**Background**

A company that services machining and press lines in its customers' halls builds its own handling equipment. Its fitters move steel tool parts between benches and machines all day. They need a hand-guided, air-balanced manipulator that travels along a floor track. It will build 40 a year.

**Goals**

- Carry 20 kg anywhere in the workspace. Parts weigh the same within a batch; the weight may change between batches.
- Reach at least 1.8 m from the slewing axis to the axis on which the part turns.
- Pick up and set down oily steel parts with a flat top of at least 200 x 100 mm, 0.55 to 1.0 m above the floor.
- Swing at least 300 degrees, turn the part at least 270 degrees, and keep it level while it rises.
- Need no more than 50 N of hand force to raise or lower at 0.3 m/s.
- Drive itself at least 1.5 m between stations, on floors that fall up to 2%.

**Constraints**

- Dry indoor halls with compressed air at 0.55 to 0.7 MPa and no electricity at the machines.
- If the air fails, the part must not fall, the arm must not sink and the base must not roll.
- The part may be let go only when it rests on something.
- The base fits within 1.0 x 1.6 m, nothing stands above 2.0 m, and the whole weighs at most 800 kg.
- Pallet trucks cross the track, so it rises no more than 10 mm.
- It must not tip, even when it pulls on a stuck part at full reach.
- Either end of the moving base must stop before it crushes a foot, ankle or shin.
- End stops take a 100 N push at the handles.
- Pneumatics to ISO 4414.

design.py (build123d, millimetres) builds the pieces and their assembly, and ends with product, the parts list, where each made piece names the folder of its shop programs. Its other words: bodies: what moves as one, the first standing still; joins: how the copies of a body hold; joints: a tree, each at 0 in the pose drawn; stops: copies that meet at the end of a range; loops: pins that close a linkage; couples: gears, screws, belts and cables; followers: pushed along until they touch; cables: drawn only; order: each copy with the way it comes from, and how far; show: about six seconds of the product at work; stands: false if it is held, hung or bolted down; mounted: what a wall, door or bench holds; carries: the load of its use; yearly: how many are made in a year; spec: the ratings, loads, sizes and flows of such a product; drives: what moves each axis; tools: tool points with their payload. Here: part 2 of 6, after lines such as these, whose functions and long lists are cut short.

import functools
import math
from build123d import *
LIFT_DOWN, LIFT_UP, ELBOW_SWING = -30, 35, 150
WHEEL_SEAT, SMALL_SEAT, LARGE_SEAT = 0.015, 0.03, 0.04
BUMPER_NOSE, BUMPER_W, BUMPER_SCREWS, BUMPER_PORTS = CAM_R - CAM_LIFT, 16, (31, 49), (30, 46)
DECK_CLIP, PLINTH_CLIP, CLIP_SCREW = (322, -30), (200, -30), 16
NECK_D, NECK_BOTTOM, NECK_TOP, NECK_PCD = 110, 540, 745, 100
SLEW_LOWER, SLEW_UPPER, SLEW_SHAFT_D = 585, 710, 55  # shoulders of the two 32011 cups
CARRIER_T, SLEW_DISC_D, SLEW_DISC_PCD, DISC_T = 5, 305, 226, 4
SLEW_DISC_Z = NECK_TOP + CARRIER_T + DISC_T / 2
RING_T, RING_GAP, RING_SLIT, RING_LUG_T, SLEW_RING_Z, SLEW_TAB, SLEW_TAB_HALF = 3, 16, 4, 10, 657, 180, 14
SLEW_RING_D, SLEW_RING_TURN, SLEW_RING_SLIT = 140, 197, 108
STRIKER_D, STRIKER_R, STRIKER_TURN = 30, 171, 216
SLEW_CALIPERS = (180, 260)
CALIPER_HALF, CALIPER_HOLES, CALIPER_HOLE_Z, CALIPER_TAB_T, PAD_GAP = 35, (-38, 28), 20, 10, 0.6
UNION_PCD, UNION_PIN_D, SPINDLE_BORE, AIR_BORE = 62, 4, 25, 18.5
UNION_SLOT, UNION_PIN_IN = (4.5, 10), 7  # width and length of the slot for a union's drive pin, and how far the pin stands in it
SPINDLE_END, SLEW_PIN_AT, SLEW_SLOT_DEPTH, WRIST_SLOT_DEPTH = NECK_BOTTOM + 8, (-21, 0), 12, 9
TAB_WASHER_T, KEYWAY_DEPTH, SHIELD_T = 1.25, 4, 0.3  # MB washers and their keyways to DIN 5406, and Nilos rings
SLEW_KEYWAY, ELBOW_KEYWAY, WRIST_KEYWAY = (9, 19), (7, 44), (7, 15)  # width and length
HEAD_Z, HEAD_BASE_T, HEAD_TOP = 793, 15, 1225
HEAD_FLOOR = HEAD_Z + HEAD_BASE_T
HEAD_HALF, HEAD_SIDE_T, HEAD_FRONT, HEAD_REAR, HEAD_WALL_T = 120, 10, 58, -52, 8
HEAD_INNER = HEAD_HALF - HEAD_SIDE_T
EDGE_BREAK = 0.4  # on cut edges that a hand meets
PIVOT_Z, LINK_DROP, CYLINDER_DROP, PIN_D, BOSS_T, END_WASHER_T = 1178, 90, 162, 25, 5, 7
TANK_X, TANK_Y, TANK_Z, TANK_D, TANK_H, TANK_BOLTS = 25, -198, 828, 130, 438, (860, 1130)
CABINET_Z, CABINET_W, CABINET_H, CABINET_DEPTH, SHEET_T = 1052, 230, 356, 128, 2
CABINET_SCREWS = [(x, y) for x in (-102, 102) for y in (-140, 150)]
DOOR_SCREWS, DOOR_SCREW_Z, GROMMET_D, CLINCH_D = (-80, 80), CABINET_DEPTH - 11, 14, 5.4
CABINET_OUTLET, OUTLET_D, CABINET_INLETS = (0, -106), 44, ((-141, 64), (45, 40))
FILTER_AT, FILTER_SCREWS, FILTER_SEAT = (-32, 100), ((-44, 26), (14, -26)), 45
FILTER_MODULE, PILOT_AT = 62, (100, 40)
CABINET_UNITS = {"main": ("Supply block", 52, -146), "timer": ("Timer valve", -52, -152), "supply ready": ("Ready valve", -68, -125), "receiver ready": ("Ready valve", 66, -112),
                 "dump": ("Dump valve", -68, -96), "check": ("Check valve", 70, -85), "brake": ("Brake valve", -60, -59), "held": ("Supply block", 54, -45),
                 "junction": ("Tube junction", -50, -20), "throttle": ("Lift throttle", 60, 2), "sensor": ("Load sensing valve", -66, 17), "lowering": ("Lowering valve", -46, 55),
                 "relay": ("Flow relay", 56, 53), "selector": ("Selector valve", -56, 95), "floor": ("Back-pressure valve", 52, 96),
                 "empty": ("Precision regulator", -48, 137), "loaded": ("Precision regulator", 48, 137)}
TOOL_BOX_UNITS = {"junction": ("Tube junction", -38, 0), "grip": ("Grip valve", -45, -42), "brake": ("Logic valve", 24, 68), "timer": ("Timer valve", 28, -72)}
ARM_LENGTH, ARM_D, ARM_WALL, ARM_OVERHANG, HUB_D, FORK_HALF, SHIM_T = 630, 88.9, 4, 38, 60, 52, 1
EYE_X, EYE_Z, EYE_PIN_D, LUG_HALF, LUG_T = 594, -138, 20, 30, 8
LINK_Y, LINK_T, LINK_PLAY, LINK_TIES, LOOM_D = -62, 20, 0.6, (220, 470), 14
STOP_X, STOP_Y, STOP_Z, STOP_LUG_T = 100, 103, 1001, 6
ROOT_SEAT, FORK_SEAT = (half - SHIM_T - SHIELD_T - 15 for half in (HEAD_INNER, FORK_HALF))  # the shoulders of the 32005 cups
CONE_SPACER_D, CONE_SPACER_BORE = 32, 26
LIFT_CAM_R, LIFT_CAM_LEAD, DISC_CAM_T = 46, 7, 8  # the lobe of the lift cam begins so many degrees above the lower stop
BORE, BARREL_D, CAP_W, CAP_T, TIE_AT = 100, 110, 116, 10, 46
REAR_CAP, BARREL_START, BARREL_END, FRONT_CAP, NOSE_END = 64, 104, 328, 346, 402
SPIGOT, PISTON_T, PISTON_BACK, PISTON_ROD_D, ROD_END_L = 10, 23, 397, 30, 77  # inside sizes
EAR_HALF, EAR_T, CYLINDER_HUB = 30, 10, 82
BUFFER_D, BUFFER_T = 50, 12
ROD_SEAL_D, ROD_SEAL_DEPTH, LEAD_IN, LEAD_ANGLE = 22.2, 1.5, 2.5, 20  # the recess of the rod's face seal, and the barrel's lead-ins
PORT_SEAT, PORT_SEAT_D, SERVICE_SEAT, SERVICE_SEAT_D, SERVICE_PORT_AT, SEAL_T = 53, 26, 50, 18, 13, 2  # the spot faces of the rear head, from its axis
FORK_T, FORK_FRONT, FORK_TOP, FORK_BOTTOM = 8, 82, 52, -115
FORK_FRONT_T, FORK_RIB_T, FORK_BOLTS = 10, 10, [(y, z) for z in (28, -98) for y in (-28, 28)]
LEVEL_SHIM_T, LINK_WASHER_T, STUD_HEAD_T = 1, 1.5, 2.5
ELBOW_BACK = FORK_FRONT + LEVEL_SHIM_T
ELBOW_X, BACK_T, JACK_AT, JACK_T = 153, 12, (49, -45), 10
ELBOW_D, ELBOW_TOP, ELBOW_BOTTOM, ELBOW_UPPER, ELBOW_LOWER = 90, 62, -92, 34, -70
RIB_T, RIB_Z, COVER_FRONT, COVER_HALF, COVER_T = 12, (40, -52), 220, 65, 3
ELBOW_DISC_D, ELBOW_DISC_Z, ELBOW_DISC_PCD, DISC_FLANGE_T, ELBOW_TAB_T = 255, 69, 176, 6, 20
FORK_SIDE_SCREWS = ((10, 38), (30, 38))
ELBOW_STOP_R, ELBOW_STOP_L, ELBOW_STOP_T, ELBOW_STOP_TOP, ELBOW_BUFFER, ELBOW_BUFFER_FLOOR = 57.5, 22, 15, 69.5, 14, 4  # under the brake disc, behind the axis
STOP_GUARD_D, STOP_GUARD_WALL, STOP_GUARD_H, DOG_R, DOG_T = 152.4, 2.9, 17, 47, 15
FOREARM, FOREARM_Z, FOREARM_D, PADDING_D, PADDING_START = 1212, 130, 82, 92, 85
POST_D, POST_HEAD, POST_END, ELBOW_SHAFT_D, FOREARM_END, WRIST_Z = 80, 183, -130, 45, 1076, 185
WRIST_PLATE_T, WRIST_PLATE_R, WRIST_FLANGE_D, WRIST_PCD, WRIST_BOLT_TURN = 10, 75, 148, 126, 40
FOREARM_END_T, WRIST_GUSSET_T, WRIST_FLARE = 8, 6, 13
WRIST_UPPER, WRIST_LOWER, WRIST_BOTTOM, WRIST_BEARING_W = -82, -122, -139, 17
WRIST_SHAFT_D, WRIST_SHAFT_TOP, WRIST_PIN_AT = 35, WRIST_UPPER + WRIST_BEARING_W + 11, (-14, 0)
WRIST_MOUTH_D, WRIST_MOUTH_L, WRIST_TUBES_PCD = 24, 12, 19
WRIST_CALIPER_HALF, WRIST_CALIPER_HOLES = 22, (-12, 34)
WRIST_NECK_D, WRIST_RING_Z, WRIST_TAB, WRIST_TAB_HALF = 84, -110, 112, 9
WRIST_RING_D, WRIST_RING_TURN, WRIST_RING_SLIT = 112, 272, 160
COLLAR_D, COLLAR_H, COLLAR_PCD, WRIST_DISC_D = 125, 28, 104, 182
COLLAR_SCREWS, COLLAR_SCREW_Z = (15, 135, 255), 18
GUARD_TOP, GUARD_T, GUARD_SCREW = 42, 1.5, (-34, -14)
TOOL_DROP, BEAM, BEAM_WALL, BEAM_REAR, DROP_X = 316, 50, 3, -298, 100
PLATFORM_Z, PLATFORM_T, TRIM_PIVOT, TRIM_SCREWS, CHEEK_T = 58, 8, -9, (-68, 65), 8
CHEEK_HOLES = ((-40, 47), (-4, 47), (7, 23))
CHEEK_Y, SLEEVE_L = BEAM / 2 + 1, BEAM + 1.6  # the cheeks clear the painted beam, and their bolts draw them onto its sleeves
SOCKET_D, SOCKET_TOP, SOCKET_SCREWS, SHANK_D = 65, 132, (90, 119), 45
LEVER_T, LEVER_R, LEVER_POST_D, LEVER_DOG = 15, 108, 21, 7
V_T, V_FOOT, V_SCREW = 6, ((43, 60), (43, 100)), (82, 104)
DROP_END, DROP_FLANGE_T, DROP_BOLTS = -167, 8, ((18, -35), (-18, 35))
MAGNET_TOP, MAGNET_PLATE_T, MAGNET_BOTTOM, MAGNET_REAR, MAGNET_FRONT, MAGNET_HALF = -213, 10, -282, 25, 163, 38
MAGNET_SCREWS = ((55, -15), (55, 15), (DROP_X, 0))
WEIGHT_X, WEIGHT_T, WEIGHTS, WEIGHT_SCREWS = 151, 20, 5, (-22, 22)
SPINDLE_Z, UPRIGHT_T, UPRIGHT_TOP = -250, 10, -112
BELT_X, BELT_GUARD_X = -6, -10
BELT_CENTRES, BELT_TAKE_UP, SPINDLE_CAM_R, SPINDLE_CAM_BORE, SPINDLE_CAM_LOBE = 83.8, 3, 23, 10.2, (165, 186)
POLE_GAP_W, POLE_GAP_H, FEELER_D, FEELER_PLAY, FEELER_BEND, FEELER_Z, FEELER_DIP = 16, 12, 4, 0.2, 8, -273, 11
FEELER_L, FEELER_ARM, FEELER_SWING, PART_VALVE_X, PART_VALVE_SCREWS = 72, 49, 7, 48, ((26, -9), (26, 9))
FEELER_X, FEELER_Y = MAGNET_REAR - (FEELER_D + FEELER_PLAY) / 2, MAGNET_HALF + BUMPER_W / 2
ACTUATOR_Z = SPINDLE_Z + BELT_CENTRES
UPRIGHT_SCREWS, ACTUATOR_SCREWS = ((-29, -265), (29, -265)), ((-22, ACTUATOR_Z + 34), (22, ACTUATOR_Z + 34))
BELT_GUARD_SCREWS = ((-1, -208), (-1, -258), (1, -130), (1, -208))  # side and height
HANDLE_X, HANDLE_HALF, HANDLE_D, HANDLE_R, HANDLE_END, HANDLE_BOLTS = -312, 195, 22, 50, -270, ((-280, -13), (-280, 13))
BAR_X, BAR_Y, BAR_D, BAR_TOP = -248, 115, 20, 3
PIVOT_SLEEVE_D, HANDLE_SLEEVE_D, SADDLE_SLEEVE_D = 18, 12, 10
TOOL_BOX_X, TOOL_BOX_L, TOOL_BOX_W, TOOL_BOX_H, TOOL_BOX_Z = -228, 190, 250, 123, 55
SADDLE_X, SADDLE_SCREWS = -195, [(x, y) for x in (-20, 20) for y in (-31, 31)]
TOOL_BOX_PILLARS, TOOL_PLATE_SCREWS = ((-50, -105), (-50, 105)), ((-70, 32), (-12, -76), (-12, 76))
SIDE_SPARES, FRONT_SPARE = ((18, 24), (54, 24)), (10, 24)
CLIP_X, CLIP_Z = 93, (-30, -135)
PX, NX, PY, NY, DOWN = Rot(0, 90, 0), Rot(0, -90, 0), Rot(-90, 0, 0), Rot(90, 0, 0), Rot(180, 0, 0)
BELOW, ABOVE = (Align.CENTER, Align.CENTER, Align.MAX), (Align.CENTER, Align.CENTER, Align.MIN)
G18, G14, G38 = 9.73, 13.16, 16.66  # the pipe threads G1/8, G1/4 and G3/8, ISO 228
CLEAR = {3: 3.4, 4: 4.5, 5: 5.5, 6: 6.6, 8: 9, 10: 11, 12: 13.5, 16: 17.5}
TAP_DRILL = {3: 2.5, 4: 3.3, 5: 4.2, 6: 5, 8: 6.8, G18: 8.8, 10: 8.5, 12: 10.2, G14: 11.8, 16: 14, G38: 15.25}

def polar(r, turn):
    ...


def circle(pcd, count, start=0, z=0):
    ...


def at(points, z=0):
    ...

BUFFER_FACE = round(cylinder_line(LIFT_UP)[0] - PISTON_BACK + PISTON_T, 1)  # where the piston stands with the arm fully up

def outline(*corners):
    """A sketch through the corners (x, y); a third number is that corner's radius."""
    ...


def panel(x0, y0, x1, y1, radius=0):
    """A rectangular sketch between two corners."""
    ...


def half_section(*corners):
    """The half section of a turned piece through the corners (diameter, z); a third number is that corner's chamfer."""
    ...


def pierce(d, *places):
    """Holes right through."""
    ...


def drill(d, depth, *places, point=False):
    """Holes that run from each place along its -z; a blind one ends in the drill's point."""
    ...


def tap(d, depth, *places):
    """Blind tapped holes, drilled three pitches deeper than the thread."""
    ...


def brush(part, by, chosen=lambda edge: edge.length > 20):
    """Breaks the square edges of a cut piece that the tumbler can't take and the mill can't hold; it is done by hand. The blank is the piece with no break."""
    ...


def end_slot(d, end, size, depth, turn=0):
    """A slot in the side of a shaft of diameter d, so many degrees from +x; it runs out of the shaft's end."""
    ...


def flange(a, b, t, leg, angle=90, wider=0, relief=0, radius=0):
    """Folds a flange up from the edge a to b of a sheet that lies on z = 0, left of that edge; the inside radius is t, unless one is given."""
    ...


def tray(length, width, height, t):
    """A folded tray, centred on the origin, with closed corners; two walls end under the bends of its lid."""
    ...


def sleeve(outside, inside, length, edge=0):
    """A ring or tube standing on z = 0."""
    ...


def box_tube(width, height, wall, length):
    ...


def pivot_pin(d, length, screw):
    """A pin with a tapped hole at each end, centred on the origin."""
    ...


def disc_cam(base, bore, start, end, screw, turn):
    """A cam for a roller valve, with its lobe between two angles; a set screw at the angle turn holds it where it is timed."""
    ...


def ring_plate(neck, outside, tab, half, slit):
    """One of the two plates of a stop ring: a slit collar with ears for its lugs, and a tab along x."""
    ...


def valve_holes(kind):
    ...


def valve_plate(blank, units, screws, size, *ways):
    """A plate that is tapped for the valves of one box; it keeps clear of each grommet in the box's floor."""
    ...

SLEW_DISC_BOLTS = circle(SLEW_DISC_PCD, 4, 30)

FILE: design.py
def make_disc_carrier():
    with BuildPart() as part:
        Cylinder(125, CARRIER_T, align=ABOVE)
        pierce(74, (0, 0))
        pierce(CLEAR[5], *circle(NECK_PCD, 6))
        pierce(CLEAR[8], *SLEW_DISC_BOLTS)
    return part.part


def make_slew_brake_disc():
    with BuildPart() as part:
        Cylinder(SLEW_DISC_D / 2, DISC_T, align=ABOVE)
        pierce(200, (0, 0))
        pierce(CLEAR[8], *SLEW_DISC_BOLTS)
    return part.part


def make_slew_stop_ring():
    return ring_plate(NECK_D, SLEW_RING_D, SLEW_TAB, SLEW_TAB_HALF, SLEW_RING_SLIT)


def ring_lug(hole):
    with BuildPart() as part:
        Box(RING_GAP, RING_GAP, RING_LUG_T, align=ABOVE)
        pierce(hole, (0, 0))
    return part.part


def make_ring_lug():
    return ring_lug(CLEAR[8])


def make_tapped_ring_lug():
    return ring_lug(8)


def stop_block(length, half):
    with BuildPart() as part:
        extrude(panel(-length, -half, 0, half), RING_GAP)
    return part.part


def make_slew_stop_block():
    return stop_block(40, SLEW_TAB_HALF - 4)


def make_slew_striker():
    return sleeve(STRIKER_D, 0, HEAD_Z - SLEW_RING_Z)


def make_slew_caliper_tab():
    with BuildPart() as part:
        extrude(outline((-55, HEAD_Z - SLEW_DISC_Z), (-55, 10, 4), (38, 10, 4), (38, HEAD_Z - SLEW_DISC_Z)), CALIPER_TAB_T)
        pierce(CLEAR[6], *[(x, CALIPER_HOLE_Z) for x in CALIPER_HOLES])
    return part.part


# ---------------------------------------------------------------- head


def make_head_base():
    with BuildPart() as part:
        with BuildSketch():
            add(panel(HEAD_REAR - HEAD_WALL_T, -HEAD_HALF, HEAD_FRONT + HEAD_WALL_T, HEAD_HALF))
            with Locations(Rot(0, 0, STRIKER_TURN)):
                add(outline((0, -50), (STRIKER_R + 22, -32, 12), (STRIKER_R + 22, 32, 12), (0, 50)))  # ear for the striker
            with Locations(*[Rot(0, 0, turn) for turn in SLEW_CALIPERS]):
                add(panel(0, -CALIPER_HALF - CALIPER_TAB_T - 8, 160, -CALIPER_HALF + 8, 4))  # ears for the calipers
        extrude(amount=HEAD_BASE_T)
        pierce(SLEW_SHAFT_D + 0.3, (0, 0))
    return part.part


def head_side():
    with BuildPart() as part:
        with BuildSketch():
            add(panel(HEAD_REAR, HEAD_FLOOR, HEAD_FRONT, HEAD_TOP))
            add(panel(-26, 892, 38, 974, 5), mode=Mode.SUBTRACT)
        extrude(amount=HEAD_SIDE_T)
        pierce(PIN_D, (0, PIVOT_Z), (0, PIVOT_Z - CYLINDER_DROP))
    return part.part


def make_head_side():
    with BuildPart() as part:
        add(head_side())
        tap(4, 5.5, *[(0, PIVOT_Z - LIFT_CAM_R - x, HEAD_SIDE_T) for x in BUMPER_SCREWS])  # for the lift cam's valve
    return part.part


def make_head_far_side():
    with BuildPart() as part:
        add(head_side())
        pierce(PIN_D, (0, PIVOT_Z - LINK_DROP))
        pierce(CLEAR[8], *[(TANK_X, z) for z in TANK_BOLTS])
    return part.part


def make_head_front(edge_break=EDGE_BREAK):
    with BuildPart() as part:
        extrude(outline((-HEAD_HALF, HEAD_FLOOR), (HEAD_HALF, HEAD_FLOOR), (HEAD_HALF, HEAD_TOP), (86, HEAD_TOP), (86, 885, 30), (32, 828), (32, 818),
                        (-38, 818), (-38, 828), (-104, 915, 60), (-104, HEAD_TOP), (-HEAD_HALF, HEAD_TOP)), HEAD_WALL_T)
        brush(part, edge_break)
    return part.part


def make_head_rear(edge_break=EDGE_BREAK):
    with BuildPart() as part:
        extrude(outline((-HEAD_HALF, HEAD_FLOOR), (HEAD_HALF, HEAD_FLOOR), (HEAD_HALF, HEAD_TOP), (88, HEAD_TOP), (88, 900, 30),
                        (-88, 900, 30), (-88, HEAD_TOP), (-HEAD_HALF, HEAD_TOP)), HEAD_WALL_T)
        pierce(6, *[(x, CABINET_Z + y) for x, y in CABINET_SCREWS])
        brush(part, edge_break)
    return part.part


def make_pivot_boss():
    with BuildPart() as part:
        Cylinder(34, BOSS_T, align=ABOVE)
        pierce(PIN_D, (0, 0))
    return part.part


def make_pin_boss():
    length = HEAD_INNER + LINK_Y - LINK_T - LINK_PLAY
    with BuildPart() as part:
        revolve(half_section((PIN_D, 0), (46, 0, 0.5), (46, length, 0.5), (PIN_D, length)), Axis.Z)
    return part.part


def stop_lug(hole):
    with BuildPart() as part:
        extrude(outline((HEAD_FRONT + HEAD_WALL_T - STOP_X, -20), (50, -20, 4), (50, 20, 4), (HEAD_FRONT + HEAD_WALL_T - STOP_X, 20)), STOP_LUG_T)
        pierce(hole, (0, 0))
    return part.part


def make_outer_stop_lug():
    return stop_lug(10.3)


def make_inner_stop_lug():
    return stop_lug(PIN_D + 0.3)


def make_trunnion():
    inner = HEAD_HALF - STOP_Y - STOP_LUG_T
    with BuildPart() as part:
        revolve(half_section((0, -inner - STOP_LUG_T), (PIN_D, -inner - STOP_LUG_T, 1), (PIN_D, inner - 0.3), (10, inner - 0.3),
                             (10, inner + STOP_LUG_T, 1), (0, inner + STOP_LUG_T)), Axis.Z)
        pierce(12.3, PY)
    return part.part


def make_root_pin():
    return pivot_pin(PIN_D, 2 * (HEAD_HALF + BOSS_T) - 1, 10)


def make_cylinder_pin():
    return pivot_pin(PIN_D, 2 * HEAD_HALF - 1, 10)


def make_link_pin():
    return pivot_pin(PIN_D, HEAD_HALF + LINK_Y + LINK_PLAY, 10)


def make_fork_pin():
    return pivot_pin(PIN_D, 2 * (FORK_HALF + FORK_T) - 1, 10)


def make_eye_pin():
    return pivot_pin(EYE_PIN_D, 2 * (LUG_HALF + LUG_T), 8)


def make_eye_spacer():
    return sleeve(25, EYE_PIN_D + 0.2, LUG_HALF - 8.4, 0.3)  # the pair and the ball go between the painted lugs with 0.8 to spare


def cabinet_side(*points):
    """Places inside the cabinet's near wall, which face inward."""
    return [Pos(SHEET_T - CABINET_W / 2, y, z) * PX for y, z in points]


CABINET_NUTS = [*cabinet_side(*[(FILTER_AT[0] + y, FILTER_AT[1] + z) for z, y in FILTER_SCREWS], *[(PILOT_AT[0] + y, PILOT_AT[1]) for y in valve_holes("Pilot valve")]),
                *[Pos(x, s * (CABINET_H / 2 - SHEET_T), DOOR_SCREW_Z) * way for x in DOOR_SCREWS for s, way in ((-1, PY), (1, NY))]]


def make_cabinet(edge_break=EDGE_BREAK):
    with BuildPart() as part:
        tray(CABINET_W, CABINET_H, CABINET_DEPTH, SHEET_T)
        pierce(CLEAR[6], *CABINET_SCREWS)
        pierce(OUTLET_D, CABINET_OUTLET)
        drill(CLINCH_D, SHEET_T, *CABINET_NUTS)
        drill(GROMMET_D, SHEET_T, *cabinet_side(*CABINET_INLETS))
        brush(part, edge_break)
        if edge_break:  # the corner seams
            chamfer(part.edges().filter_by(Axis.Z).filter_by(lambda edge: abs(edge.center().X) > CABINET_W / 2 - 0.1 and edge.length > CABINET_DEPTH / 2
                                                             and abs(edge.center().Y) < CABINET_H / 2 - SHEET_T + 0.1), edge_break / 2)
    return part.part


def make_cabinet_valve_plate():
    return valve_plate(panel(-110, -168, 110, 162, 4), CABINET_UNITS, CABINET_SCREWS, 6, (OUTLET_D, CABINET_OUTLET))


def make_cabinet_door(edge_break=EDGE_BREAK):
    x, y = CABINET_W / 2, CABINET_H / 2 - SHEET_T + 0.1
    with BuildPart() as part:
        extrude(panel(-x, -y, x, y), SHEET_T)
        for s in (1, -1):
            flange((-s * x, -s * y), (s * x, -s * y), SHEET_T, 16)
        pierce(CLEAR[4], *[Pos(x, 0, CABINET_DEPTH + SHEET_T - DOOR_SCREW_Z) * PY for x in DOOR_SCREWS])
        brush(part, edge_break)
    return part.part


# ---------------------------------------------------------------- arm and levelling link

ROOT_NIPPLE, FORK_NIPPLE = Pos(0, -HUB_D / 2, -65) * NY, Rot(0, 0, 35) * Pos(HUB_D / 2, 0, 0) * PX


def make_arm_tube():
    with BuildPart() as part:
        with Locations(Pos(-ARM_OVERHANG, 0, 0) * PX):
            add(sleeve(ARM_D, ARM_D - 2 * ARM_WALL, ARM_LENGTH + 2 * ARM_OVERHANG))
        pierce(HUB_D + 0.3, PY, Pos(ARM_LENGTH, 0, 0) * PY)
        pierce(30.2, Pos(STOP_X, 0, 0) * PY)
    return part.part


def bearing_hub(shoulder, nipple):
    """A hub for two 32005 bearings, with a grease nipple between them."""
    end, seat = shoulder + 12.5, 47 - SMALL_SEAT
    with BuildPart() as part:
        revolve(half_section((seat, -end, 0.5), (HUB_D, -end, 0.5), (HUB_D, end, 0.5), (seat, end, 0.5),
                             (seat, shoulder), (41, shoulder), (41, -shoulder), (seat, -shoulder)), Axis.Z)
        drill(6, 11, nipple)
    return part.part


def make_root_hub():
    return bearing_hub(ROOT_SEAT, ROOT_NIPPLE)


def make_lift_cam():
    # it lets its valve shut 2.5 degrees above the lower stop, and is timed again whenever the stop nuts are moved
    return disc_cam(LIFT_CAM_R, HUB_D + 0.4, 90 + LIFT_DOWN + LIFT_CAM_LEAD, 100 + LIFT_UP, 5, 270)


def make_fork_hub():
    return bearing_hub(FORK_SEAT, FORK_NIPPLE)


# The pin screws clamp the cones onto these spacers, and not through the rollers; each is faced to suit its hub, for 0.02 of preload
def make_root_spacer():
    return sleeve(CONE_SPACER_D, CONE_SPACER_BORE, 2 * ROOT_SEAT, 0.5)


def make_fork_spacer():
    return sleeve(CONE_SPACER_D, CONE_SPACER_BORE, 2 * FORK_SEAT, 0.5)


def make_arm_lug():
    top = -math.sqrt((ARM_D / 2) ** 2 - LUG_HALF ** 2)
    with BuildPart() as part:
        with BuildSketch():
            add(outline((EYE_X - 68, top), (EYE_X - 62, -108, 15), (EYE_X - 8, EYE_Z - 12), (EYE_X + 14, EYE_Z + 10), (EYE_X - 2, top)))
            with Locations((EYE_X, EYE_Z)):
                Circle(22)
        extrude(amount=LUG_T)
        pierce(EYE_PIN_D, (EYE_X, EYE_Z))
        pierce(9, (EYE_X - 18, -66))
    return part.part


def make_stop_stub():
    with BuildPart() as part:  # it runs through both walls of the arm
        revolve(half_section((0, -140), (30, -140, 1), (30, 0, 2), (0, 0)), Axis.Z)
        tap(12, 20, (0, 0, 0))
    return part.part


def make_levelling_link():
    with BuildPart() as part:
        with BuildSketch():
            add(outline((0, -16), (150, -16), (175, -10), (ARM_LENGTH, -10), (ARM_LENGTH, 10), (175, 10), (150, 16), (0, 16)))
            with Locations((0, 0), (ARM_LENGTH, 0)):
                Circle(23)
        extrude(amount=LINK_T)
        pierce(28, (0, 0), (ARM_LENGTH, 0))  # seats of the lined bushes
    return part.part


# ---------------------------------------------------------------- balance cylinder

REAR_PORT, FRONT_PORT = (REAR_CAP + CAP_T + BARREL_START) / 2, (BARREL_END + FRONT_CAP) / 2
MAIN_PORT = Pos(0, -PORT_SEAT, REAR_PORT) * NY
SERVICE_PORTS = [Pos(-SERVICE_SEAT, s * SERVICE_PORT_AT, REAR_PORT) * NX for s in (-1, 1)]
TIES = [(x, y) for x in (-TIE_AT, TIE_AT) for y in (-TIE_AT, TIE_AT)]


def make_rear_cap():
    with BuildPart() as part:
        extrude(panel(-CAP_W / 2, -CAP_W / 2, CAP_W / 2, CAP_W / 2, 14), CAP_T)
        pierce(CLEAR[8], *TIES)
    return part.part


def make_front_cap():
    with BuildPart() as part:
        add(make_rear_cap())
        pierce(60.3, (0, 0))
    return part.part


def make_cylinder_ear():
    with BuildPart() as part:
        extrude(outline((-28, -28, 26), (REAR_CAP, -34), (REAR_CAP, 34), (-28, 28, 26)), EAR_T)
        pierce(40.4, (0, 0))
    return part.part


def make_cylinder_hub():
    end = CYLINDER_HUB
    with BuildPart() as part:  # seats for two lined bushes
        revolve(half_section((28, -end, 0.5), (40, -end, 0.5), (40, end, 0.5), (28, end, 0.5), (28, end - 20), (26, end - 20), (26, 20 - end), (28, 20 - end)), Axis.Z)
    return part.part


def spigot(z, way):
    """The corners of a head's spigot in the barrel, with the groove of a 95 x 3 O-ring."""
    d = BORE - 0.1
    return [(BARREL_D, z, 0.5), (d, z), (d, z + 3 * way), (95, z + 3 * way), (95, z + 7 * way), (d, z + 7 * way), (d, z + SPIGOT * way, 1)]


def make_rear_head():
    face = BARREL_START + SPIGOT
    with BuildPart() as part:
        revolve(half_section((0, REAR_CAP + CAP_T), (BARREL_D, REAR_CAP + CAP_T, 0.5), *spigot(BARREL_START, 1), (0, face)), Axis.Z)
        # ISO 1179 ports, spot-faced for bonded seals: G3/8 for the blocking valve, G1/8 for the bleed valve and the gauge
        drill(PORT_SEAT_D, 6, MAIN_PORT * DOWN)
        drill(TAP_DRILL[G38], 26, MAIN_PORT, point=True)
        drill(G38, 12, MAIN_PORT)
        drill(12, face - REAR_PORT, (0, -32, face), point=True)
        drill(SERVICE_SEAT_D, 6, *[port * DOWN for port in SERVICE_PORTS])
        tap(G18, 9.5, *SERVICE_PORTS)
        drill(3, face - REAR_PORT, *[(-39.5, s * SERVICE_PORT_AT, face) for s in (-1, 1)], point=True)
    return part.part


def make_cylinder_nose():
    port, inside, floor = FRONT_PORT, BARREL_END - SPIGOT, BUFFER_FACE + BUFFER_T
    with BuildPart() as part:  # holds the piston's buffer and the rod's bush and wiper
        revolve(half_section((31, floor), (BUFFER_D, floor), (BUFFER_D, inside), *spigot(BARREL_END, -1)[::-1], (BARREL_D, FRONT_CAP, 0.5), (60, FRONT_CAP), (60, NOSE_END, 2),
                             (40, NOSE_END, 0.5), (40, NOSE_END - 7), (34, NOSE_END - 7), (34, NOSE_END - 47), (31, NOSE_END - 47)), Axis.Z)
        drill(TAP_DRILL[G14], 28, Pos(BARREL_D / 2, 0, port) * PX, point=True)
        drill(G14, 14, Pos(BARREL_D / 2, 0, port) * PX)
        drill(8, port - inside, Pos(34, 0, inside) * DOWN, point=True)  # breather
    return part.part


def make_cylinder_barrel():
    length, mouth = BARREL_END - BARREL_START, round(BORE + 2 * LEAD_IN * math.tan(math.radians(LEAD_ANGLE)), 1)
    with BuildPart() as part:  # the heads' O-rings and the piston's seal go in greased, over the lead-ins
        revolve(half_section((BORE, LEAD_IN), (mouth, 0), (BARREL_D, 0, 1), (BARREL_D, length, 1), (mouth, length), (BORE, length - LEAD_IN)), Axis.Z)
    return part.part


def make_piston():
    d, floor = BORE - 0.6, PISTON_T - ROD_SEAL_DEPTH
    with BuildPart() as part:  # grooves for the seal and the guide ring; the 18 x 2 O-ring lies free in its recess until the rod's shoulder squeezes it flat by a quarter
        revolve(half_section((34, 0, 0.5), (d, 0, 0.5), (d, 3), (88, 3), (88, 11), (d, 11), (d, 14), (96, 14), (96, 20), (d, 20), (d, PISTON_T, 0.5),
                             (ROD_SEAL_D, PISTON_T, 0.3), (ROD_SEAL_D, floor), (16.1, floor), (16.1, 16), (34, 16)), Axis.Z)
    return part.part


def make_piston_rod():
    back, shoulder = -PISTON_BACK + 1, -PISTON_BACK + PISTON_T
    with BuildPart() as part:  # M16 for the piston, M20 x 1.5 for the rod end
        revolve(half_section((0, back), (16, back, 1.5), (16, shoulder), (PISTON_ROD_D, shoulder, 1), (PISTON_ROD_D, -ROD_END_L, 1), (17.7, -ROD_END_L),
                             (17.7, 4 - ROD_END_L), (20, 4 - ROD_END_L), (20, 28 - ROD_END_L, 1.5), (0, 28 - ROD_END_L)), Axis.Z)
    return part.part


# ---------------------------------------------------------------- elbow

ELBOW_NIPPLE = Pos(ELBOW_D / 2, 0, 0) * PX


def make_fork_side():
    with BuildPart() as part:
        with BuildSketch():
            add(outline((FORK_FRONT, -80), (FORK_FRONT, FORK_TOP), (10, FORK_TOP, 10), (-26, 26, 22), (-26, -114, 22), (16, -114, 22), (62, -80)))
            add(outline((44, 4, 7), (-22, -60, 7), (36, -58, 7)), mode=Mode.SUBTRACT)
        extrude(amount=FORK_T)
        pierce(PIN_D, (0, 0), (0, -LINK_DROP))
        pierce(8, *FORK_SIDE_SCREWS)  # seat of an optional tube bracket; its screws stay in
        pierce(5, (39, 6))
    return part.part


def make_fork_rib():
    front = FORK_FRONT - FORK_FRONT_T
    with BuildPart() as part:  # doubles the far side, where the link pushes on its stud
        extrude(outline((-22, -66, 10), (44, -62, 6), (54, -30), (front, -30), (front, -76), (60, -76), (14, -110, 18), (-22, -110, 18)), FORK_RIB_T)
        pierce(PIN_D, (0, -LINK_DROP))
    return part.part


def make_fork_plug():
    return sleeve(PIN_D + 0.06, 0, FORK_T + 1, 0.5)


def make_link_stud():
    seat, journal = PIN_D + 0.05, PIN_D - 0.02
    root, end = -FORK_T - FORK_RIB_T, -LINK_Y - FORK_HALF - FORK_T + LINK_T + LINK_PLAY
    with BuildPart() as part:  # hardened and ground; it is pressed in from inside the fork, and can be changed
        revolve(half_section((0, root - STUD_HEAD_T), (32, root - STUD_HEAD_T, 0.5), (32, root), (seat, root), (seat, 0), (journal, 0.5), (journal, end, 1), (0, end)), Axis.Z)
        tap(10, 18, (0, 0, end))
    return part.part


def make_fork_front():
    with BuildPart() as part:
        extrude(outline((-FORK_HALF, FORK_BOTTOM, 5), (FORK_HALF, FORK_BOTTOM, 5), (FORK_HALF, FORK_TOP), (-FORK_HALF, FORK_TOP)), FORK_FRONT_T)
        pierce(13, *FORK_BOLTS[:2])
        pierce(16, *FORK_BOLTS[2:])  # oversize, for levelling
    return part.part

def make_elbow_back():
    half = FORK_HALF + FORK_T + 1
    with BuildPart() as part:
        extrude(outline((-half, FORK_BOTTOM, 5), (half, FORK_BOTTOM, 5), (half, FORK_TOP), (-half, FORK_TOP)), BACK_T)
        pierce(12, *FORK_BOLTS)
    return part.part


def make_jack_lug():
    with BuildPart() as part:
        extrude(outline((-14, -12, 6), (ELBOW_BACK + BACK_T - JACK_AT[0], -12), (ELBOW_BACK + BACK_T - JACK_AT[0], 12), (-14, 12, 6)), JACK_T)
        pierce(10, (0, 0))
    return part.part


def cover_plan(inset, shift=0):
    """The elbow cover seen from above, from the fork pin."""
    back, front, half = ELBOW_BACK + BACK_T - (5 if inset else 0), COVER_FRONT - inset - shift, COVER_HALF - inset
    return outline((back, -half), (front - 50, -half), (front, 35 - half), (front, half - 35), (front - 50, half), (back, half))


def make_elbow_rib():
    back, front, half = ELBOW_BACK + BACK_T, COVER_FRONT - COVER_T, FORK_HALF + FORK_T
    with BuildPart() as part:
        extrude(outline((back, -half), (front - 50, -half), (front, -25), (front, 25), (front - 50, half), (back, half)), RIB_T)
        pierce(ELBOW_D + 0.4, (ELBOW_X, 0))
        tap(5, 12, Pos(front, 6, RIB_T / 2) * PX)
    return part.part


def make_elbow_housing():
    seat = 75 - LARGE_SEAT
    with BuildPart() as part:  # seats for two 32009 cups and the lip seal
        revolve(half_section((seat, ELBOW_BOTTOM, 1), (ELBOW_D, ELBOW_BOTTOM, 0.5), (ELBOW_D, ELBOW_TOP, 0.5), (seat, ELBOW_TOP, 1),
                             (seat, ELBOW_UPPER), (66, ELBOW_UPPER), (66, ELBOW_LOWER), (seat, ELBOW_LOWER)), Axis.Z)
        drill(6, 14, ELBOW_NIPPLE)
    return part.part


def make_elbow_caliper_tab():
    root = FORK_HALF + FORK_T - ELBOW_DISC_D / 2
    with BuildPart() as part:
        extrude(outline((root, RIB_Z[0] - 2), (38, RIB_Z[0] - 2, 4), (38, 60, 4), (-46, 60), (-52, FORK_TOP), (root, FORK_TOP)), ELBOW_TAB_T)
        pierce(CLEAR[6], *[(x, ELBOW_DISC_Z - CALIPER_HOLE_Z) for x in CALIPER_HOLES])
    return part.part


def make_elbow_cover():
    knee, slope = -64, 28
    with BuildPart() as part:
        extrude(Pos(0, 0, knee) * cover_plan(0), FORK_TOP - knee)
        loft([Pos(0, 0, FORK_BOTTOM) * cover_plan(0, slope), Pos(0, 0, knee) * cover_plan(0)])
        extrude(Pos(0, 0, knee) * cover_plan(COVER_T), FORK_TOP - knee, mode=Mode.SUBTRACT)
        loft([Pos(0, 0, FORK_BOTTOM + COVER_T) * cover_plan(COVER_T, slope - 1), Pos(0, 0, knee) * cover_plan(COVER_T)], mode=Mode.SUBTRACT)
        extrude(Pos(0, 0, FORK_BOTTOM) * panel(0, -24, ELBOW_X + 24, 24, 23), COVER_T, mode=Mode.SUBTRACT)
        extrude(Pos(0, 0, RIB_Z[0] - 4) * panel(0, -80, COVER_FRONT - 50, 80), 20, mode=Mode.SUBTRACT)  # the upper rib shows here
        drill(CLEAR[5], COVER_T, *[Pos(COVER_FRONT, 6, z + RIB_T / 2) * PX for z in RIB_Z])
    return part.part


def make_elbow_post():
    foot, seal, end, d = ELBOW_DISC_Z + DISC_T / 2, ELBOW_UPPER + 20, POST_END, ELBOW_SHAFT_D
    with BuildPart() as part:  # M45 x 1.5 for the KM9 nut
        revolve(half_section((22, end, 1), (42, end, 1), (42, ELBOW_LOWER - 33), (d, ELBOW_LOWER - 33, 1), (d, seal), (55, seal, 1), (55, foot), (POST_D, foot, 0.5),
                             (POST_D, POST_HEAD, 1), (60, POST_HEAD, 0.5), (60, 100), (22, 100)), Axis.Z)
        drill(24, POST_D / 2, Pos(POST_D / 2, 0, FOREARM_Z) * PX)  # the air tubes turn into the forearm
        end_slot(d, end, ELBOW_KEYWAY, KEYWAY_DEPTH)
    return part.part


def make_disc_flange():
    with BuildPart() as part:
        Cylinder(ELBOW_DISC_PCD / 2 + 9, DISC_FLANGE_T, align=ABOVE)
        pierce(POST_D + 0.3, (0, 0))
        pierce(6, *circle(ELBOW_DISC_PCD, 6, 30))
    return part.part


def make_elbow_brake_disc():
    with BuildPart() as part:
        Cylinder(ELBOW_DISC_D / 2, DISC_T, align=ABOVE)
        pierce(STOP_GUARD_D + 1, (0, 0))
        pierce(CLEAR[6], *circle(ELBOW_DISC_PCD, 6, 30))
    return part.part


def make_stop_guard():
    return sleeve(STOP_GUARD_D, STOP_GUARD_D - 2 * STOP_GUARD_WALL, STOP_GUARD_H)  # it ends 2 mm over the rib, and shuts the stop in against fingers


def make_elbow_dog():
    inside, buffer_face = STOP_GUARD_D / 2 - STOP_GUARD_WALL, ELBOW_STOP_T / 2 + ELBOW_BUFFER
    flank = [polar(r, 180 - ELBOW_SWING - math.degrees(math.asin(buffer_face / r))) for r in (DOG_R, inside + 10)]
    with BuildPart() as part:  # each flank lands flat on a buffer, at its end of the swing
        with BuildSketch():
            add(outline(*[(x, -y) for x, y in flank], *flank[::-1]))
            Circle(inside, mode=Mode.INTERSECT)
        extrude(amount=DOG_T)
    return part.part


def make_elbow_stop():
    with BuildPart() as part:  # it carries a buffer on each side
        extrude(panel(-ELBOW_STOP_L / 2, FORK_TOP, ELBOW_STOP_L / 2, ELBOW_STOP_TOP), ELBOW_STOP_T)
        pierce(4, (0, ELBOW_STOP_TOP - ELBOW_BUFFER / 2))
    return part.part


def make_post_finger():
    with BuildPart() as part:
        with BuildSketch():
            add(outline((30, -20), (125, -10, 6), (125, 10, 6), (30, 20)))
            Circle(POST_D / 2, mode=Mode.SUBTRACT)
        extrude(amount=6)
    return part.part


# ---------------------------------------------------------------- forearm and wrist

WRIST_BACK = FOREARM_END + FOREARM_END_T - FOREARM
GUSSET_FACE = WRIST_PLATE_R + WRIST_GUSSET_T
GUARD_SEATS = [Rot(0, 0, s * WRIST_FLARE) * Pos(GUARD_SCREW[0], s * (GUSSET_FACE + GUARD_T), GUARD_SCREW[1]) * way for s, way in ((-1, NY), (1, PY))]


def flared(x, y, side):
    """A point given along and across a wrist gusset, on the side -1 or 1."""
    point = complex(x, y) * complex(*polar(1, WRIST_FLARE))
    return point.real, side * point.imag


def flare_start(y):
    """Where a line along the gusset, y from the wrist axis, meets the forearm's end plate."""
    cos, sin = polar(1, WRIST_FLARE)
    return (WRIST_BACK + y * sin) / cos


def make_forearm_tube():
    with BuildPart() as part:
        with Locations(Pos(14, 0, 0) * PX):
            add(sleeve(FOREARM_D, FOREARM_D - 8, FOREARM_END - 14))
        pierce(POST_D, (0, 0))
    return part.part


def make_forearm_end():
    with BuildPart() as part:
        extrude(panel(-58, -60, 58, WRIST_Z - FOREARM_Z + WRIST_PLATE_T - 4, 3), FOREARM_END_T)
        pierce(30, (0, 10))
    return part.part


def make_wrist_gusset():
    back = flare_start(GUSSET_FACE)
    with BuildPart() as part:
        extrude(outline((back, -100), (-95, -99, 3), (-66, -66, 120), (-28, -38, 90), (8, -24, 8), (14, WRIST_PLATE_T - 4), (back, WRIST_PLATE_T - 4)), WRIST_GUSSET_T)
        pierce(5, GUARD_SCREW)
        pierce(6, (-100, -70))
    return part.part


def make_wrist_plate():
    r = WRIST_PLATE_R
    with BuildPart() as part:
        with BuildSketch():
            Circle(r)
            add(outline(flared(flare_start(r), r, -1), flared(0, r, -1), flared(0, r, 1), flared(flare_start(r), r, 1)))
            with Locations((-92, 0)):
                SlotOverall(30, 22, mode=Mode.SUBTRACT)  # way of the air tubes
        extrude(amount=WRIST_PLATE_T)
        pierce(51, (0, 0))
        pierce(CLEAR[8], *circle(WRIST_PCD, 6, WRIST_BOLT_TURN))
        pierce(5, *circle(UNION_PCD, 4, 45))
    return part.part


def make_wrist_guard():
    t, side = GUARD_T, GUSSET_FACE - GUARD_T
    near = [flared(-72, side, -1), flared(-22, side, -1), (36, -69), (72, -18)]
    plan = near + [(x, -y) for x, y in near[::-1]]
    with BuildPart() as part:
        extrude(outline(*plan), t)
        for k, leg in enumerate((63, 28, 28, 28, 28, 28, 63)):
            flange(plan[k], plan[k + 1], t, leg, relief=0.8)
        flange(plan[-1], plan[0], t, 32, angle=55, relief=0.8)
        drill(CLEAR[5], t, *[DOWN * Pos(0, 0, -GUARD_TOP) * seat for seat in GUARD_SEATS])
    return part.part


def make_wrist_housing():
    seat = 72 - LARGE_SEAT
    with BuildPart() as part:  # seats for two 7207 bearings
        revolve(half_section((seat, WRIST_BOTTOM, 0.5), (WRIST_NECK_D, WRIST_BOTTOM, 0.5), (WRIST_NECK_D, -88), (96, -88, 0.5), (96, -63), (102, -63, 0.5), (102, -20),
                             (WRIST_FLANGE_D, -20, 1), (WRIST_FLANGE_D, 0, 1), (73, 0, 1), (73, WRIST_UPPER + 20), (seat, WRIST_UPPER + 19), (seat, WRIST_UPPER),
                             (64, WRIST_UPPER), (64, WRIST_LOWER), (seat, WRIST_LOWER)), Axis.Z)
        drill(CLEAR[8], 20, *circle(WRIST_PCD, 6, WRIST_BOLT_TURN))
        drill(6, 20, *circle(WRIST_PCD, 6))  # for the screws that set the wrist plumb
        drill(9, 12, Rot(0, 0, -62) * Pos(WRIST_NECK_D / 2, 0, WRIST_RING_Z + RING_T + RING_GAP / 2) * PX)  # vent
    return part.part


def make_wrist_spacer():
    return sleeve(44, 35.2, WRIST_UPPER - WRIST_LOWER, 0.3)  # sets the bearings' preload


def make_wrist_stop_ring():
    return ring_plate(WRIST_NECK_D, WRIST_RING_D, WRIST_TAB, WRIST_TAB_HALF, WRIST_RING_SLIT)


def make_wrist_stop_block():
    return stop_block(50, WRIST_TAB_HALF - 3)


def make_wrist_collar():
    with BuildPart() as part:
        add(sleeve(COLLAR_D, WRIST_NECK_D + 0.05, COLLAR_H, 0.5))
        drill(8, 24, *[Rot(0, 0, turn) * Pos(COLLAR_D / 2, 0, COLLAR_SCREW_Z) * PX for turn in COLLAR_SCREWS])
        tap(5, 12, *[p * DOWN for p in at(circle(COLLAR_PCD, 3, 75))])
    return part.part


def make_wrist_brake_disc():
    with BuildPart() as part:
        Cylinder(WRIST_DISC_D / 2, DISC_T, align=ABOVE)
        pierce(74, (0, 0))
        pierce(CLEAR[5], *circle(COLLAR_PCD, 3, 75))
    return part.part


def make_wrist_shaft():
    top, shoulder = WRIST_SHAFT_TOP, SOCKET_TOP + LEVER_T - TOOL_DROP
    end = PLATFORM_Z + PLATFORM_T + 2 - TOOL_DROP
    with BuildPart() as part:  # M35 x 1.5 for the KM7 nut; the bore's mouth is a funnel that gathers the union's eight tubes
        revolve(half_section((AIR_BORE, end, 1), (SHANK_D - 0.04, end, 1), (SHANK_D - 0.04, shoulder), (60, shoulder, 0.5), (60, WRIST_BOTTOM - 2, 0.5), (44, WRIST_BOTTOM - 2),
                             (44, WRIST_BOTTOM), (WRIST_SHAFT_D, WRIST_BOTTOM), (WRIST_SHAFT_D, top, 1.2), (WRIST_MOUTH_D, top), (AIR_BORE, top - WRIST_MOUTH_L)), Axis.Z)
        end_slot(WRIST_SHAFT_D, top, WRIST_KEYWAY, KEYWAY_DEPTH)
        end_slot(WRIST_SHAFT_D, top, UNION_SLOT, WRIST_SLOT_DEPTH, 180)  # the union's pin floats along this slot when the housing is set plumb
        pierce(8, *[Pos(0, 0, z - TOOL_DROP) * PX for z in SOCKET_SCREWS])
        drill(8.2, LEVER_DOG - 0.4, Pos(SHANK_D / 2, 0, shoulder - LEVER_T / 2) * PX, point=True)  # the stop lever's set screw stands in here
    return part.part


# ---------------------------------------------------------------- tool


def make_stop_lever():
    with BuildPart() as part:
        with BuildSketch():
            Circle(34)
            add(panel(0, -10, LEVER_R + 11, 10, 5))
        extrude(amount=LEVER_T)
        pierce(SHANK_D + 0.2, (0, 0))
        pierce(10, (LEVER_R, 0))
        pierce(5, Pos(40, 0, LEVER_T / 2) * PY)
        drill(8, 16, Pos(0, 34, LEVER_T / 2) * PY)
    return part.part


def make_stop_post():
    with BuildPart() as part:  # M10 into the lever
        revolve(half_section((0, -LEVER_T), (10, -LEVER_T, 1), (10, -3.5), (7.7, -3.5), (7.7, 0), (15, 0), (15, 14), (LEVER_POST_D, 14, 0.5), (LEVER_POST_D, 72, 1), (0, 72)), Axis.Z)
    return part.part


def make_tool_socket():
    base = PLATFORM_Z + PLATFORM_T
    with BuildPart() as part:
        add(sleeve(SOCKET_D, SHANK_D, SOCKET_TOP - base, 0.5))
        pierce(CLEAR[8], *[Pos(0, 0, z - base) * PX for z in SOCKET_SCREWS])
    return part.part


def make_tool_platform():
    near = -BEAM / 2 - CHEEK_T - 4
    with BuildPart() as part:
        extrude(outline((-82, near, 4), (80, near, 4), (80, 40, 4), (52, 50), (52, 112, 6), (14, 112, 6), (-10, 42), (-82, 42, 4)), PLATFORM_T)
        pierce(24, (0, 0))
        pierce(10, *[(x, 0) for x in TRIM_SCREWS])
        pierce(6, *V_FOOT)
    return part.part


def make_tool_cheek():
    with BuildPart() as part:
        extrude(outline((-70, PLATFORM_Z), (-70, PLATFORM_Z - 6), (TRIM_PIVOT - 14, -20, 12), (TRIM_PIVOT + 14, -20, 12), (54, PLATFORM_Z - 6), (54, PLATFORM_Z)), CHEEK_T)
        pierce(12.2, (TRIM_PIVOT, 0))
        pierce(4, *CHEEK_HOLES)
    return part.part


def make_caliper_bracket():
    t, deck = V_T, PLATFORM_Z + PLATFORM_T
    z = TOOL_DROP + WRIST_BOTTOM - DISC_T / 2 - CALIPER_HOLE_Z
    inner, outer = (WRIST_DISC_D / 2 + x for x in WRIST_CALIPER_HOLES)
    with BuildPart() as part:
        extrude(outline((48, deck + 2 * t), (112, deck + 2 * t), (112, 95), (outer + 22, z + 10, 8), (outer - 8, z + 12, 6), ((inner + outer) / 2 - 3, 120, 3),
                        (inner + 9, z + 10, 6), (inner - 16, z + 10, 6), (60, 110)), t)
        flange((48, deck + 2 * t), (112, deck + 2 * t), t, 18)
        pierce(CLEAR[6], (inner, z), (outer, z))
        pierce(6, V_SCREW)
        drill(CLEAR[6], t, *[Pos(y, deck, x - WRIST_CALIPER_HALF) * NY for x, y in V_FOOT])
    return part.part


def make_tool_beam():
    with BuildPart() as part:
        with Locations(Pos(BEAM_REAR, 0, 0) * PX):
            add(box_tube(BEAM, BEAM, BEAM_WALL, DROP_X + BEAM / 2 - BEAM_REAR))
        split(bisect_by=Plane((DROP_X, 0, 0), z_dir=(-1, 0, 1)))
        pierce(PIVOT_SLEEVE_D + 0.2, Pos(TRIM_PIVOT, 0, 0) * PY)
        pierce(HANDLE_SLEEVE_D + 0.2, *[Pos(x, 0, z) * PY for x, z in HANDLE_BOLTS])
    return part.part


def make_pivot_sleeve():
    return sleeve(PIVOT_SLEEVE_D, 12.2, SLEEVE_L, 0.5)  # the sleeves keep their bolts from crushing the tubes


def make_handle_sleeve():
    return sleeve(HANDLE_SLEEVE_D, CLEAR[8], SLEEVE_L)


def make_saddle_sleeve():
    return sleeve(SADDLE_SLEEVE_D, 7, TOOL_BOX_Z - BEAM / 2)


def make_drop_post():
    with BuildPart() as part:
        with Locations((0, 0, DROP_END)):
            add(box_tube(BEAM, BEAM, BEAM_WALL, BEAM / 2 - DROP_END))
        split(bisect_by=Plane((0, 0, 0), z_dir=(1, 0, -1)))
        drill(3, BEAM_WALL, *[Pos(CLIP_X + CLIP_SCREW - DROP_X, -BEAM / 2, z) * NY for z in CLIP_Z])
    return part.part


def drop_flange(hole):
    with BuildPart() as part:
        extrude(panel(-27, -45, 27, 45, 6), DROP_FLANGE_T)
        pierce(hole, *DROP_BOLTS)
        pierce(24, (0, 0))
    return part.part


def make_post_flange():
    return drop_flange(CLEAR[8])


def make_stub_flange():
    return drop_flange(8)


def make_magnet_stub():
    return box_tube(BEAM, BEAM, BEAM_WALL, DROP_END - 2 * DROP_FLANGE_T - MAGNET_TOP - MAGNET_PLATE_T)


def make_magnet_plate():
    with BuildPart() as part:
        extrude(panel(42, -MAGNET_HALF, WEIGHT_X + 23, MAGNET_HALF, 3), MAGNET_PLATE_T)
        pierce(CLEAR[8], *MAGNET_SCREWS)
        pierce(8, *[(WEIGHT_X, y) for y in WEIGHT_SCREWS])
    return part.part


def make_trim_weight():
    with BuildPart() as part:
        extrude(panel(-20, -MAGNET_HALF, 23, MAGNET_HALF, 3), WEIGHT_T)
        pierce(CLEAR[8], *[(0, y) for y in WEIGHT_SCREWS])
    return part.part


def guard_seats(half, z):
    """The belt guard's screws, on the sides of something that is drawn in the plane of the actuator plate."""
    return [Pos(side * half, height, z) * (PX if side > 0 else NX) for side, height in BELT_GUARD_SCREWS]


def make_actuator_plate():
    groove = FEELER_D + FEELER_PLAY
    with BuildPart() as part:
        with BuildSketch():
            add(panel(-MAGNET_HALF, MAGNET_BOTTOM + 2, MAGNET_HALF, UPRIGHT_TOP, 2))
            add(panel(0, SPINDLE_Z - 14, SPINDLE_CAM_R + BUMPER_SCREWS[1] + 8, SPINDLE_Z + 14, 2))  # ear for the spindle cam's valve
            add(panel(-FEELER_D, MAGNET_BOTTOM - 2, FEELER_BEND, FEELER_Z + FEELER_D, 2), mode=Mode.SUBTRACT)  # room for the feeler's bend
        extrude(amount=UPRIGHT_T)
        pierce(18, (0, SPINDLE_Z), (0, ACTUATOR_Z))
        pierce(CLEAR[5], *UPRIGHT_SCREWS)
        pierce(4, *[(SPINDLE_CAM_R + x, SPINDLE_Z) for x in BUMPER_SCREWS])
        with BuildSketch():  # the actuator slides in these slots to tension the belt
            with Locations(*ACTUATOR_SCREWS):
                SlotCenterToCenter(2 * BELT_TAKE_UP, CLEAR[5], rotation=90)
        extrude(amount=UPRIGHT_T, mode=Mode.SUBTRACT)
        with BuildSketch(Plane.XY.offset(UPRIGHT_T)):  # the part feeler turns in this groove, which the magnet closes
            with Locations((MAGNET_HALF, FEELER_Z)):
                SlotCenterToCenter(2 * MAGNET_HALF, groove)
        extrude(amount=-groove, mode=Mode.SUBTRACT)
        tap(4, 8, *guard_seats(MAGNET_HALF, UPRIGHT_T / 2))
    return part.part


def make_belt_guard():
    t, half = GUARD_T, MAGNET_HALF - GUARD_T
    low, top = MAGNET_BOTTOM + 2 + 2 * t, UPRIGHT_TOP - 2 * t
    deep = MAGNET_REAR - BELT_GUARD_X
    shallow, slot = deep - UPRIGHT_T - 0.5, deep - UPRIGHT_T - BUMPER_W / 2 - 6
    with BuildPart() as part:
        extrude(panel(-half, low, half, top), t)
        for a, b in (((half, low), (half, top)), ((-half, top), (-half, low))):
            flange(a, b, t, deep - 2 * t)
        for a, b in (((-half, low), (half, low)), ((half, top), (-half, top))):
            flange(a, b, t, shallow - 2 * t)  # the ends are closed against fingers
        with BuildSketch(Plane.YZ.offset(MAGNET_HALF)):  # room for the plate's ear, the feeler and the valve's plunger
            add(panel(low, shallow, SPINDLE_Z + 16, deep))
            add(panel(SPINDLE_Z - 5, slot, SPINDLE_Z + 5, deep))
        extrude(amount=t, mode=Mode.SUBTRACT)
        drill(CLEAR[4], t, *guard_seats(MAGNET_HALF + t, deep - UPRIGHT_T / 2))
    return part.part


def make_spindle_cam():
    return disc_cam(SPINDLE_CAM_R, SPINDLE_CAM_BORE, *SPINDLE_CAM_LOBE, 4, 135)  # it opens its valve in the last 10 degrees of the magnet's half turn


def make_part_feeler():
    run, drop = polar(FEELER_L, FEELER_DIP)
    with BuildPart() as part:  # a wire that turns about y; its tip hangs out between the poles, in the middle of the face, and its short arm works the part valve
        with BuildLine() as path:
            FilletPolyline((FEELER_ARM, FEELER_Y, 0), (0, FEELER_Y, 0), (0, 0, 0), (run, 0, -drop), radius=FEELER_BEND)
        with BuildSketch(Plane.YZ.offset(FEELER_ARM)):
            with Locations((FEELER_Y, 0)):
                Circle(FEELER_D / 2)
        sweep(path=path.line)
    return part.part


def make_feeler_guide():
    t, edge, foot, head = SHEET_T, 16, -8, 10
    lever, (cos, sin) = PART_VALVE_X + edge + 2 * t - FEELER_X, polar(1, FEELER_SWING)
    top, middle, half = (lever * sin + FEELER_D / 2) / cos - FEELER_D / 2, t + BUMPER_W / 2, FEELER_D / 2 + 0.25
    with BuildPart() as part:  # it lies on the part valve; its window keeps the feeler's short arm under the plunger, and ends its swing both ways
        extrude(outline((foot, -edge), (head, -edge), (head, -14), (33, -14, 3), (33, 14, 3), (foot, 14, 3)), t)
        flange((foot, -edge), (head, -edge), t, BUMPER_W - t - 1)
        pierce(CLEAR[4], *PART_VALVE_SCREWS)
        with BuildSketch(Plane.XZ.offset(edge + t)):
            add(panel(-FEELER_D, middle - half, top, middle + half))
        extrude(amount=t, mode=Mode.SUBTRACT)
    return part.part


def make_handle():
    with BuildPart() as part:
        with BuildLine() as path:
            FilletPolyline((0, -HANDLE_HALF, HANDLE_END), (0, -HANDLE_HALF, 0), (0, HANDLE_HALF, 0), (0, HANDLE_HALF, HANDLE_END), radius=HANDLE_R)
        with BuildSketch(Plane.XY.offset(HANDLE_END)):
            with Locations((0, -HANDLE_HALF)):
                Circle(HANDLE_D / 2)
                Circle(HANDLE_D / 2 - 2, mode=Mode.SUBTRACT)
        sweep(path=path.line)
    return part.part


def make_handle_cheek():
    with BuildPart() as part:
        with BuildSketch():
            add(panel(HANDLE_X - 32, -BEAM / 2, BAR_X - 20, BEAM / 2, 4))
            with Locations((HANDLE_X - 20, 0)):
                SlotCenterToCenter(40, HANDLE_D + 0.3, mode=Mode.SUBTRACT)
        extrude(amount=6)
        pierce(CLEAR[8], *HANDLE_BOLTS)
    return part.part


def make_bar_arm():
    with BuildPart() as part:
        extrude(outline((-14, BEAM / 2), (14, BEAM / 2), (14, BAR_Y + 15, 8), (-14, BAR_Y + 15, 8)), 10)
    return part.part


def make_control_bar():
    return sleeve(BAR_D, BAR_D - 4, BAR_TOP - HANDLE_END)


def make_box_saddle():
    with BuildPart() as part:
        with Locations(Pos(0, -75, 0) * PY):
            add(box_tube(70, TOOL_BOX_Z - BEAM / 2, 2, 150))
        pierce(SADDLE_SLEEVE_D + 0.2, *SADDLE_SCREWS)
    return part.part


def make_saddle_clamp():
    with BuildPart() as part:
        extrude(panel(-31, -42, 31, 42, 5), 5)
        pierce(CLEAR[6], *SADDLE_SCREWS)
    return part.part


TOOL_BOX_SCREWS = [(SADDLE_X - TOOL_BOX_X + x, y) for x, y in SADDLE_SCREWS]
SPARE_ENTRIES = [*[Pos(x, -TOOL_BOX_W / 2, z) * NY for x, z in SIDE_SPARES], Pos(TOOL_BOX_L / 2, *FRONT_SPARE) * PX]


def make_tool_valve_plate():
    near = [(-86, -63, 4), (-32, -63), (-18, -90, 4), (64, -90, 4)]
    with BuildPart() as part:
        add(valve_plate(outline(*near, *[(x, -y, *radius) for x, y, *radius in near[::-1]]), TOOL_BOX_UNITS, TOOL_BOX_SCREWS, 6))
        pierce(5, *TOOL_PLATE_SCREWS)
    return part.part
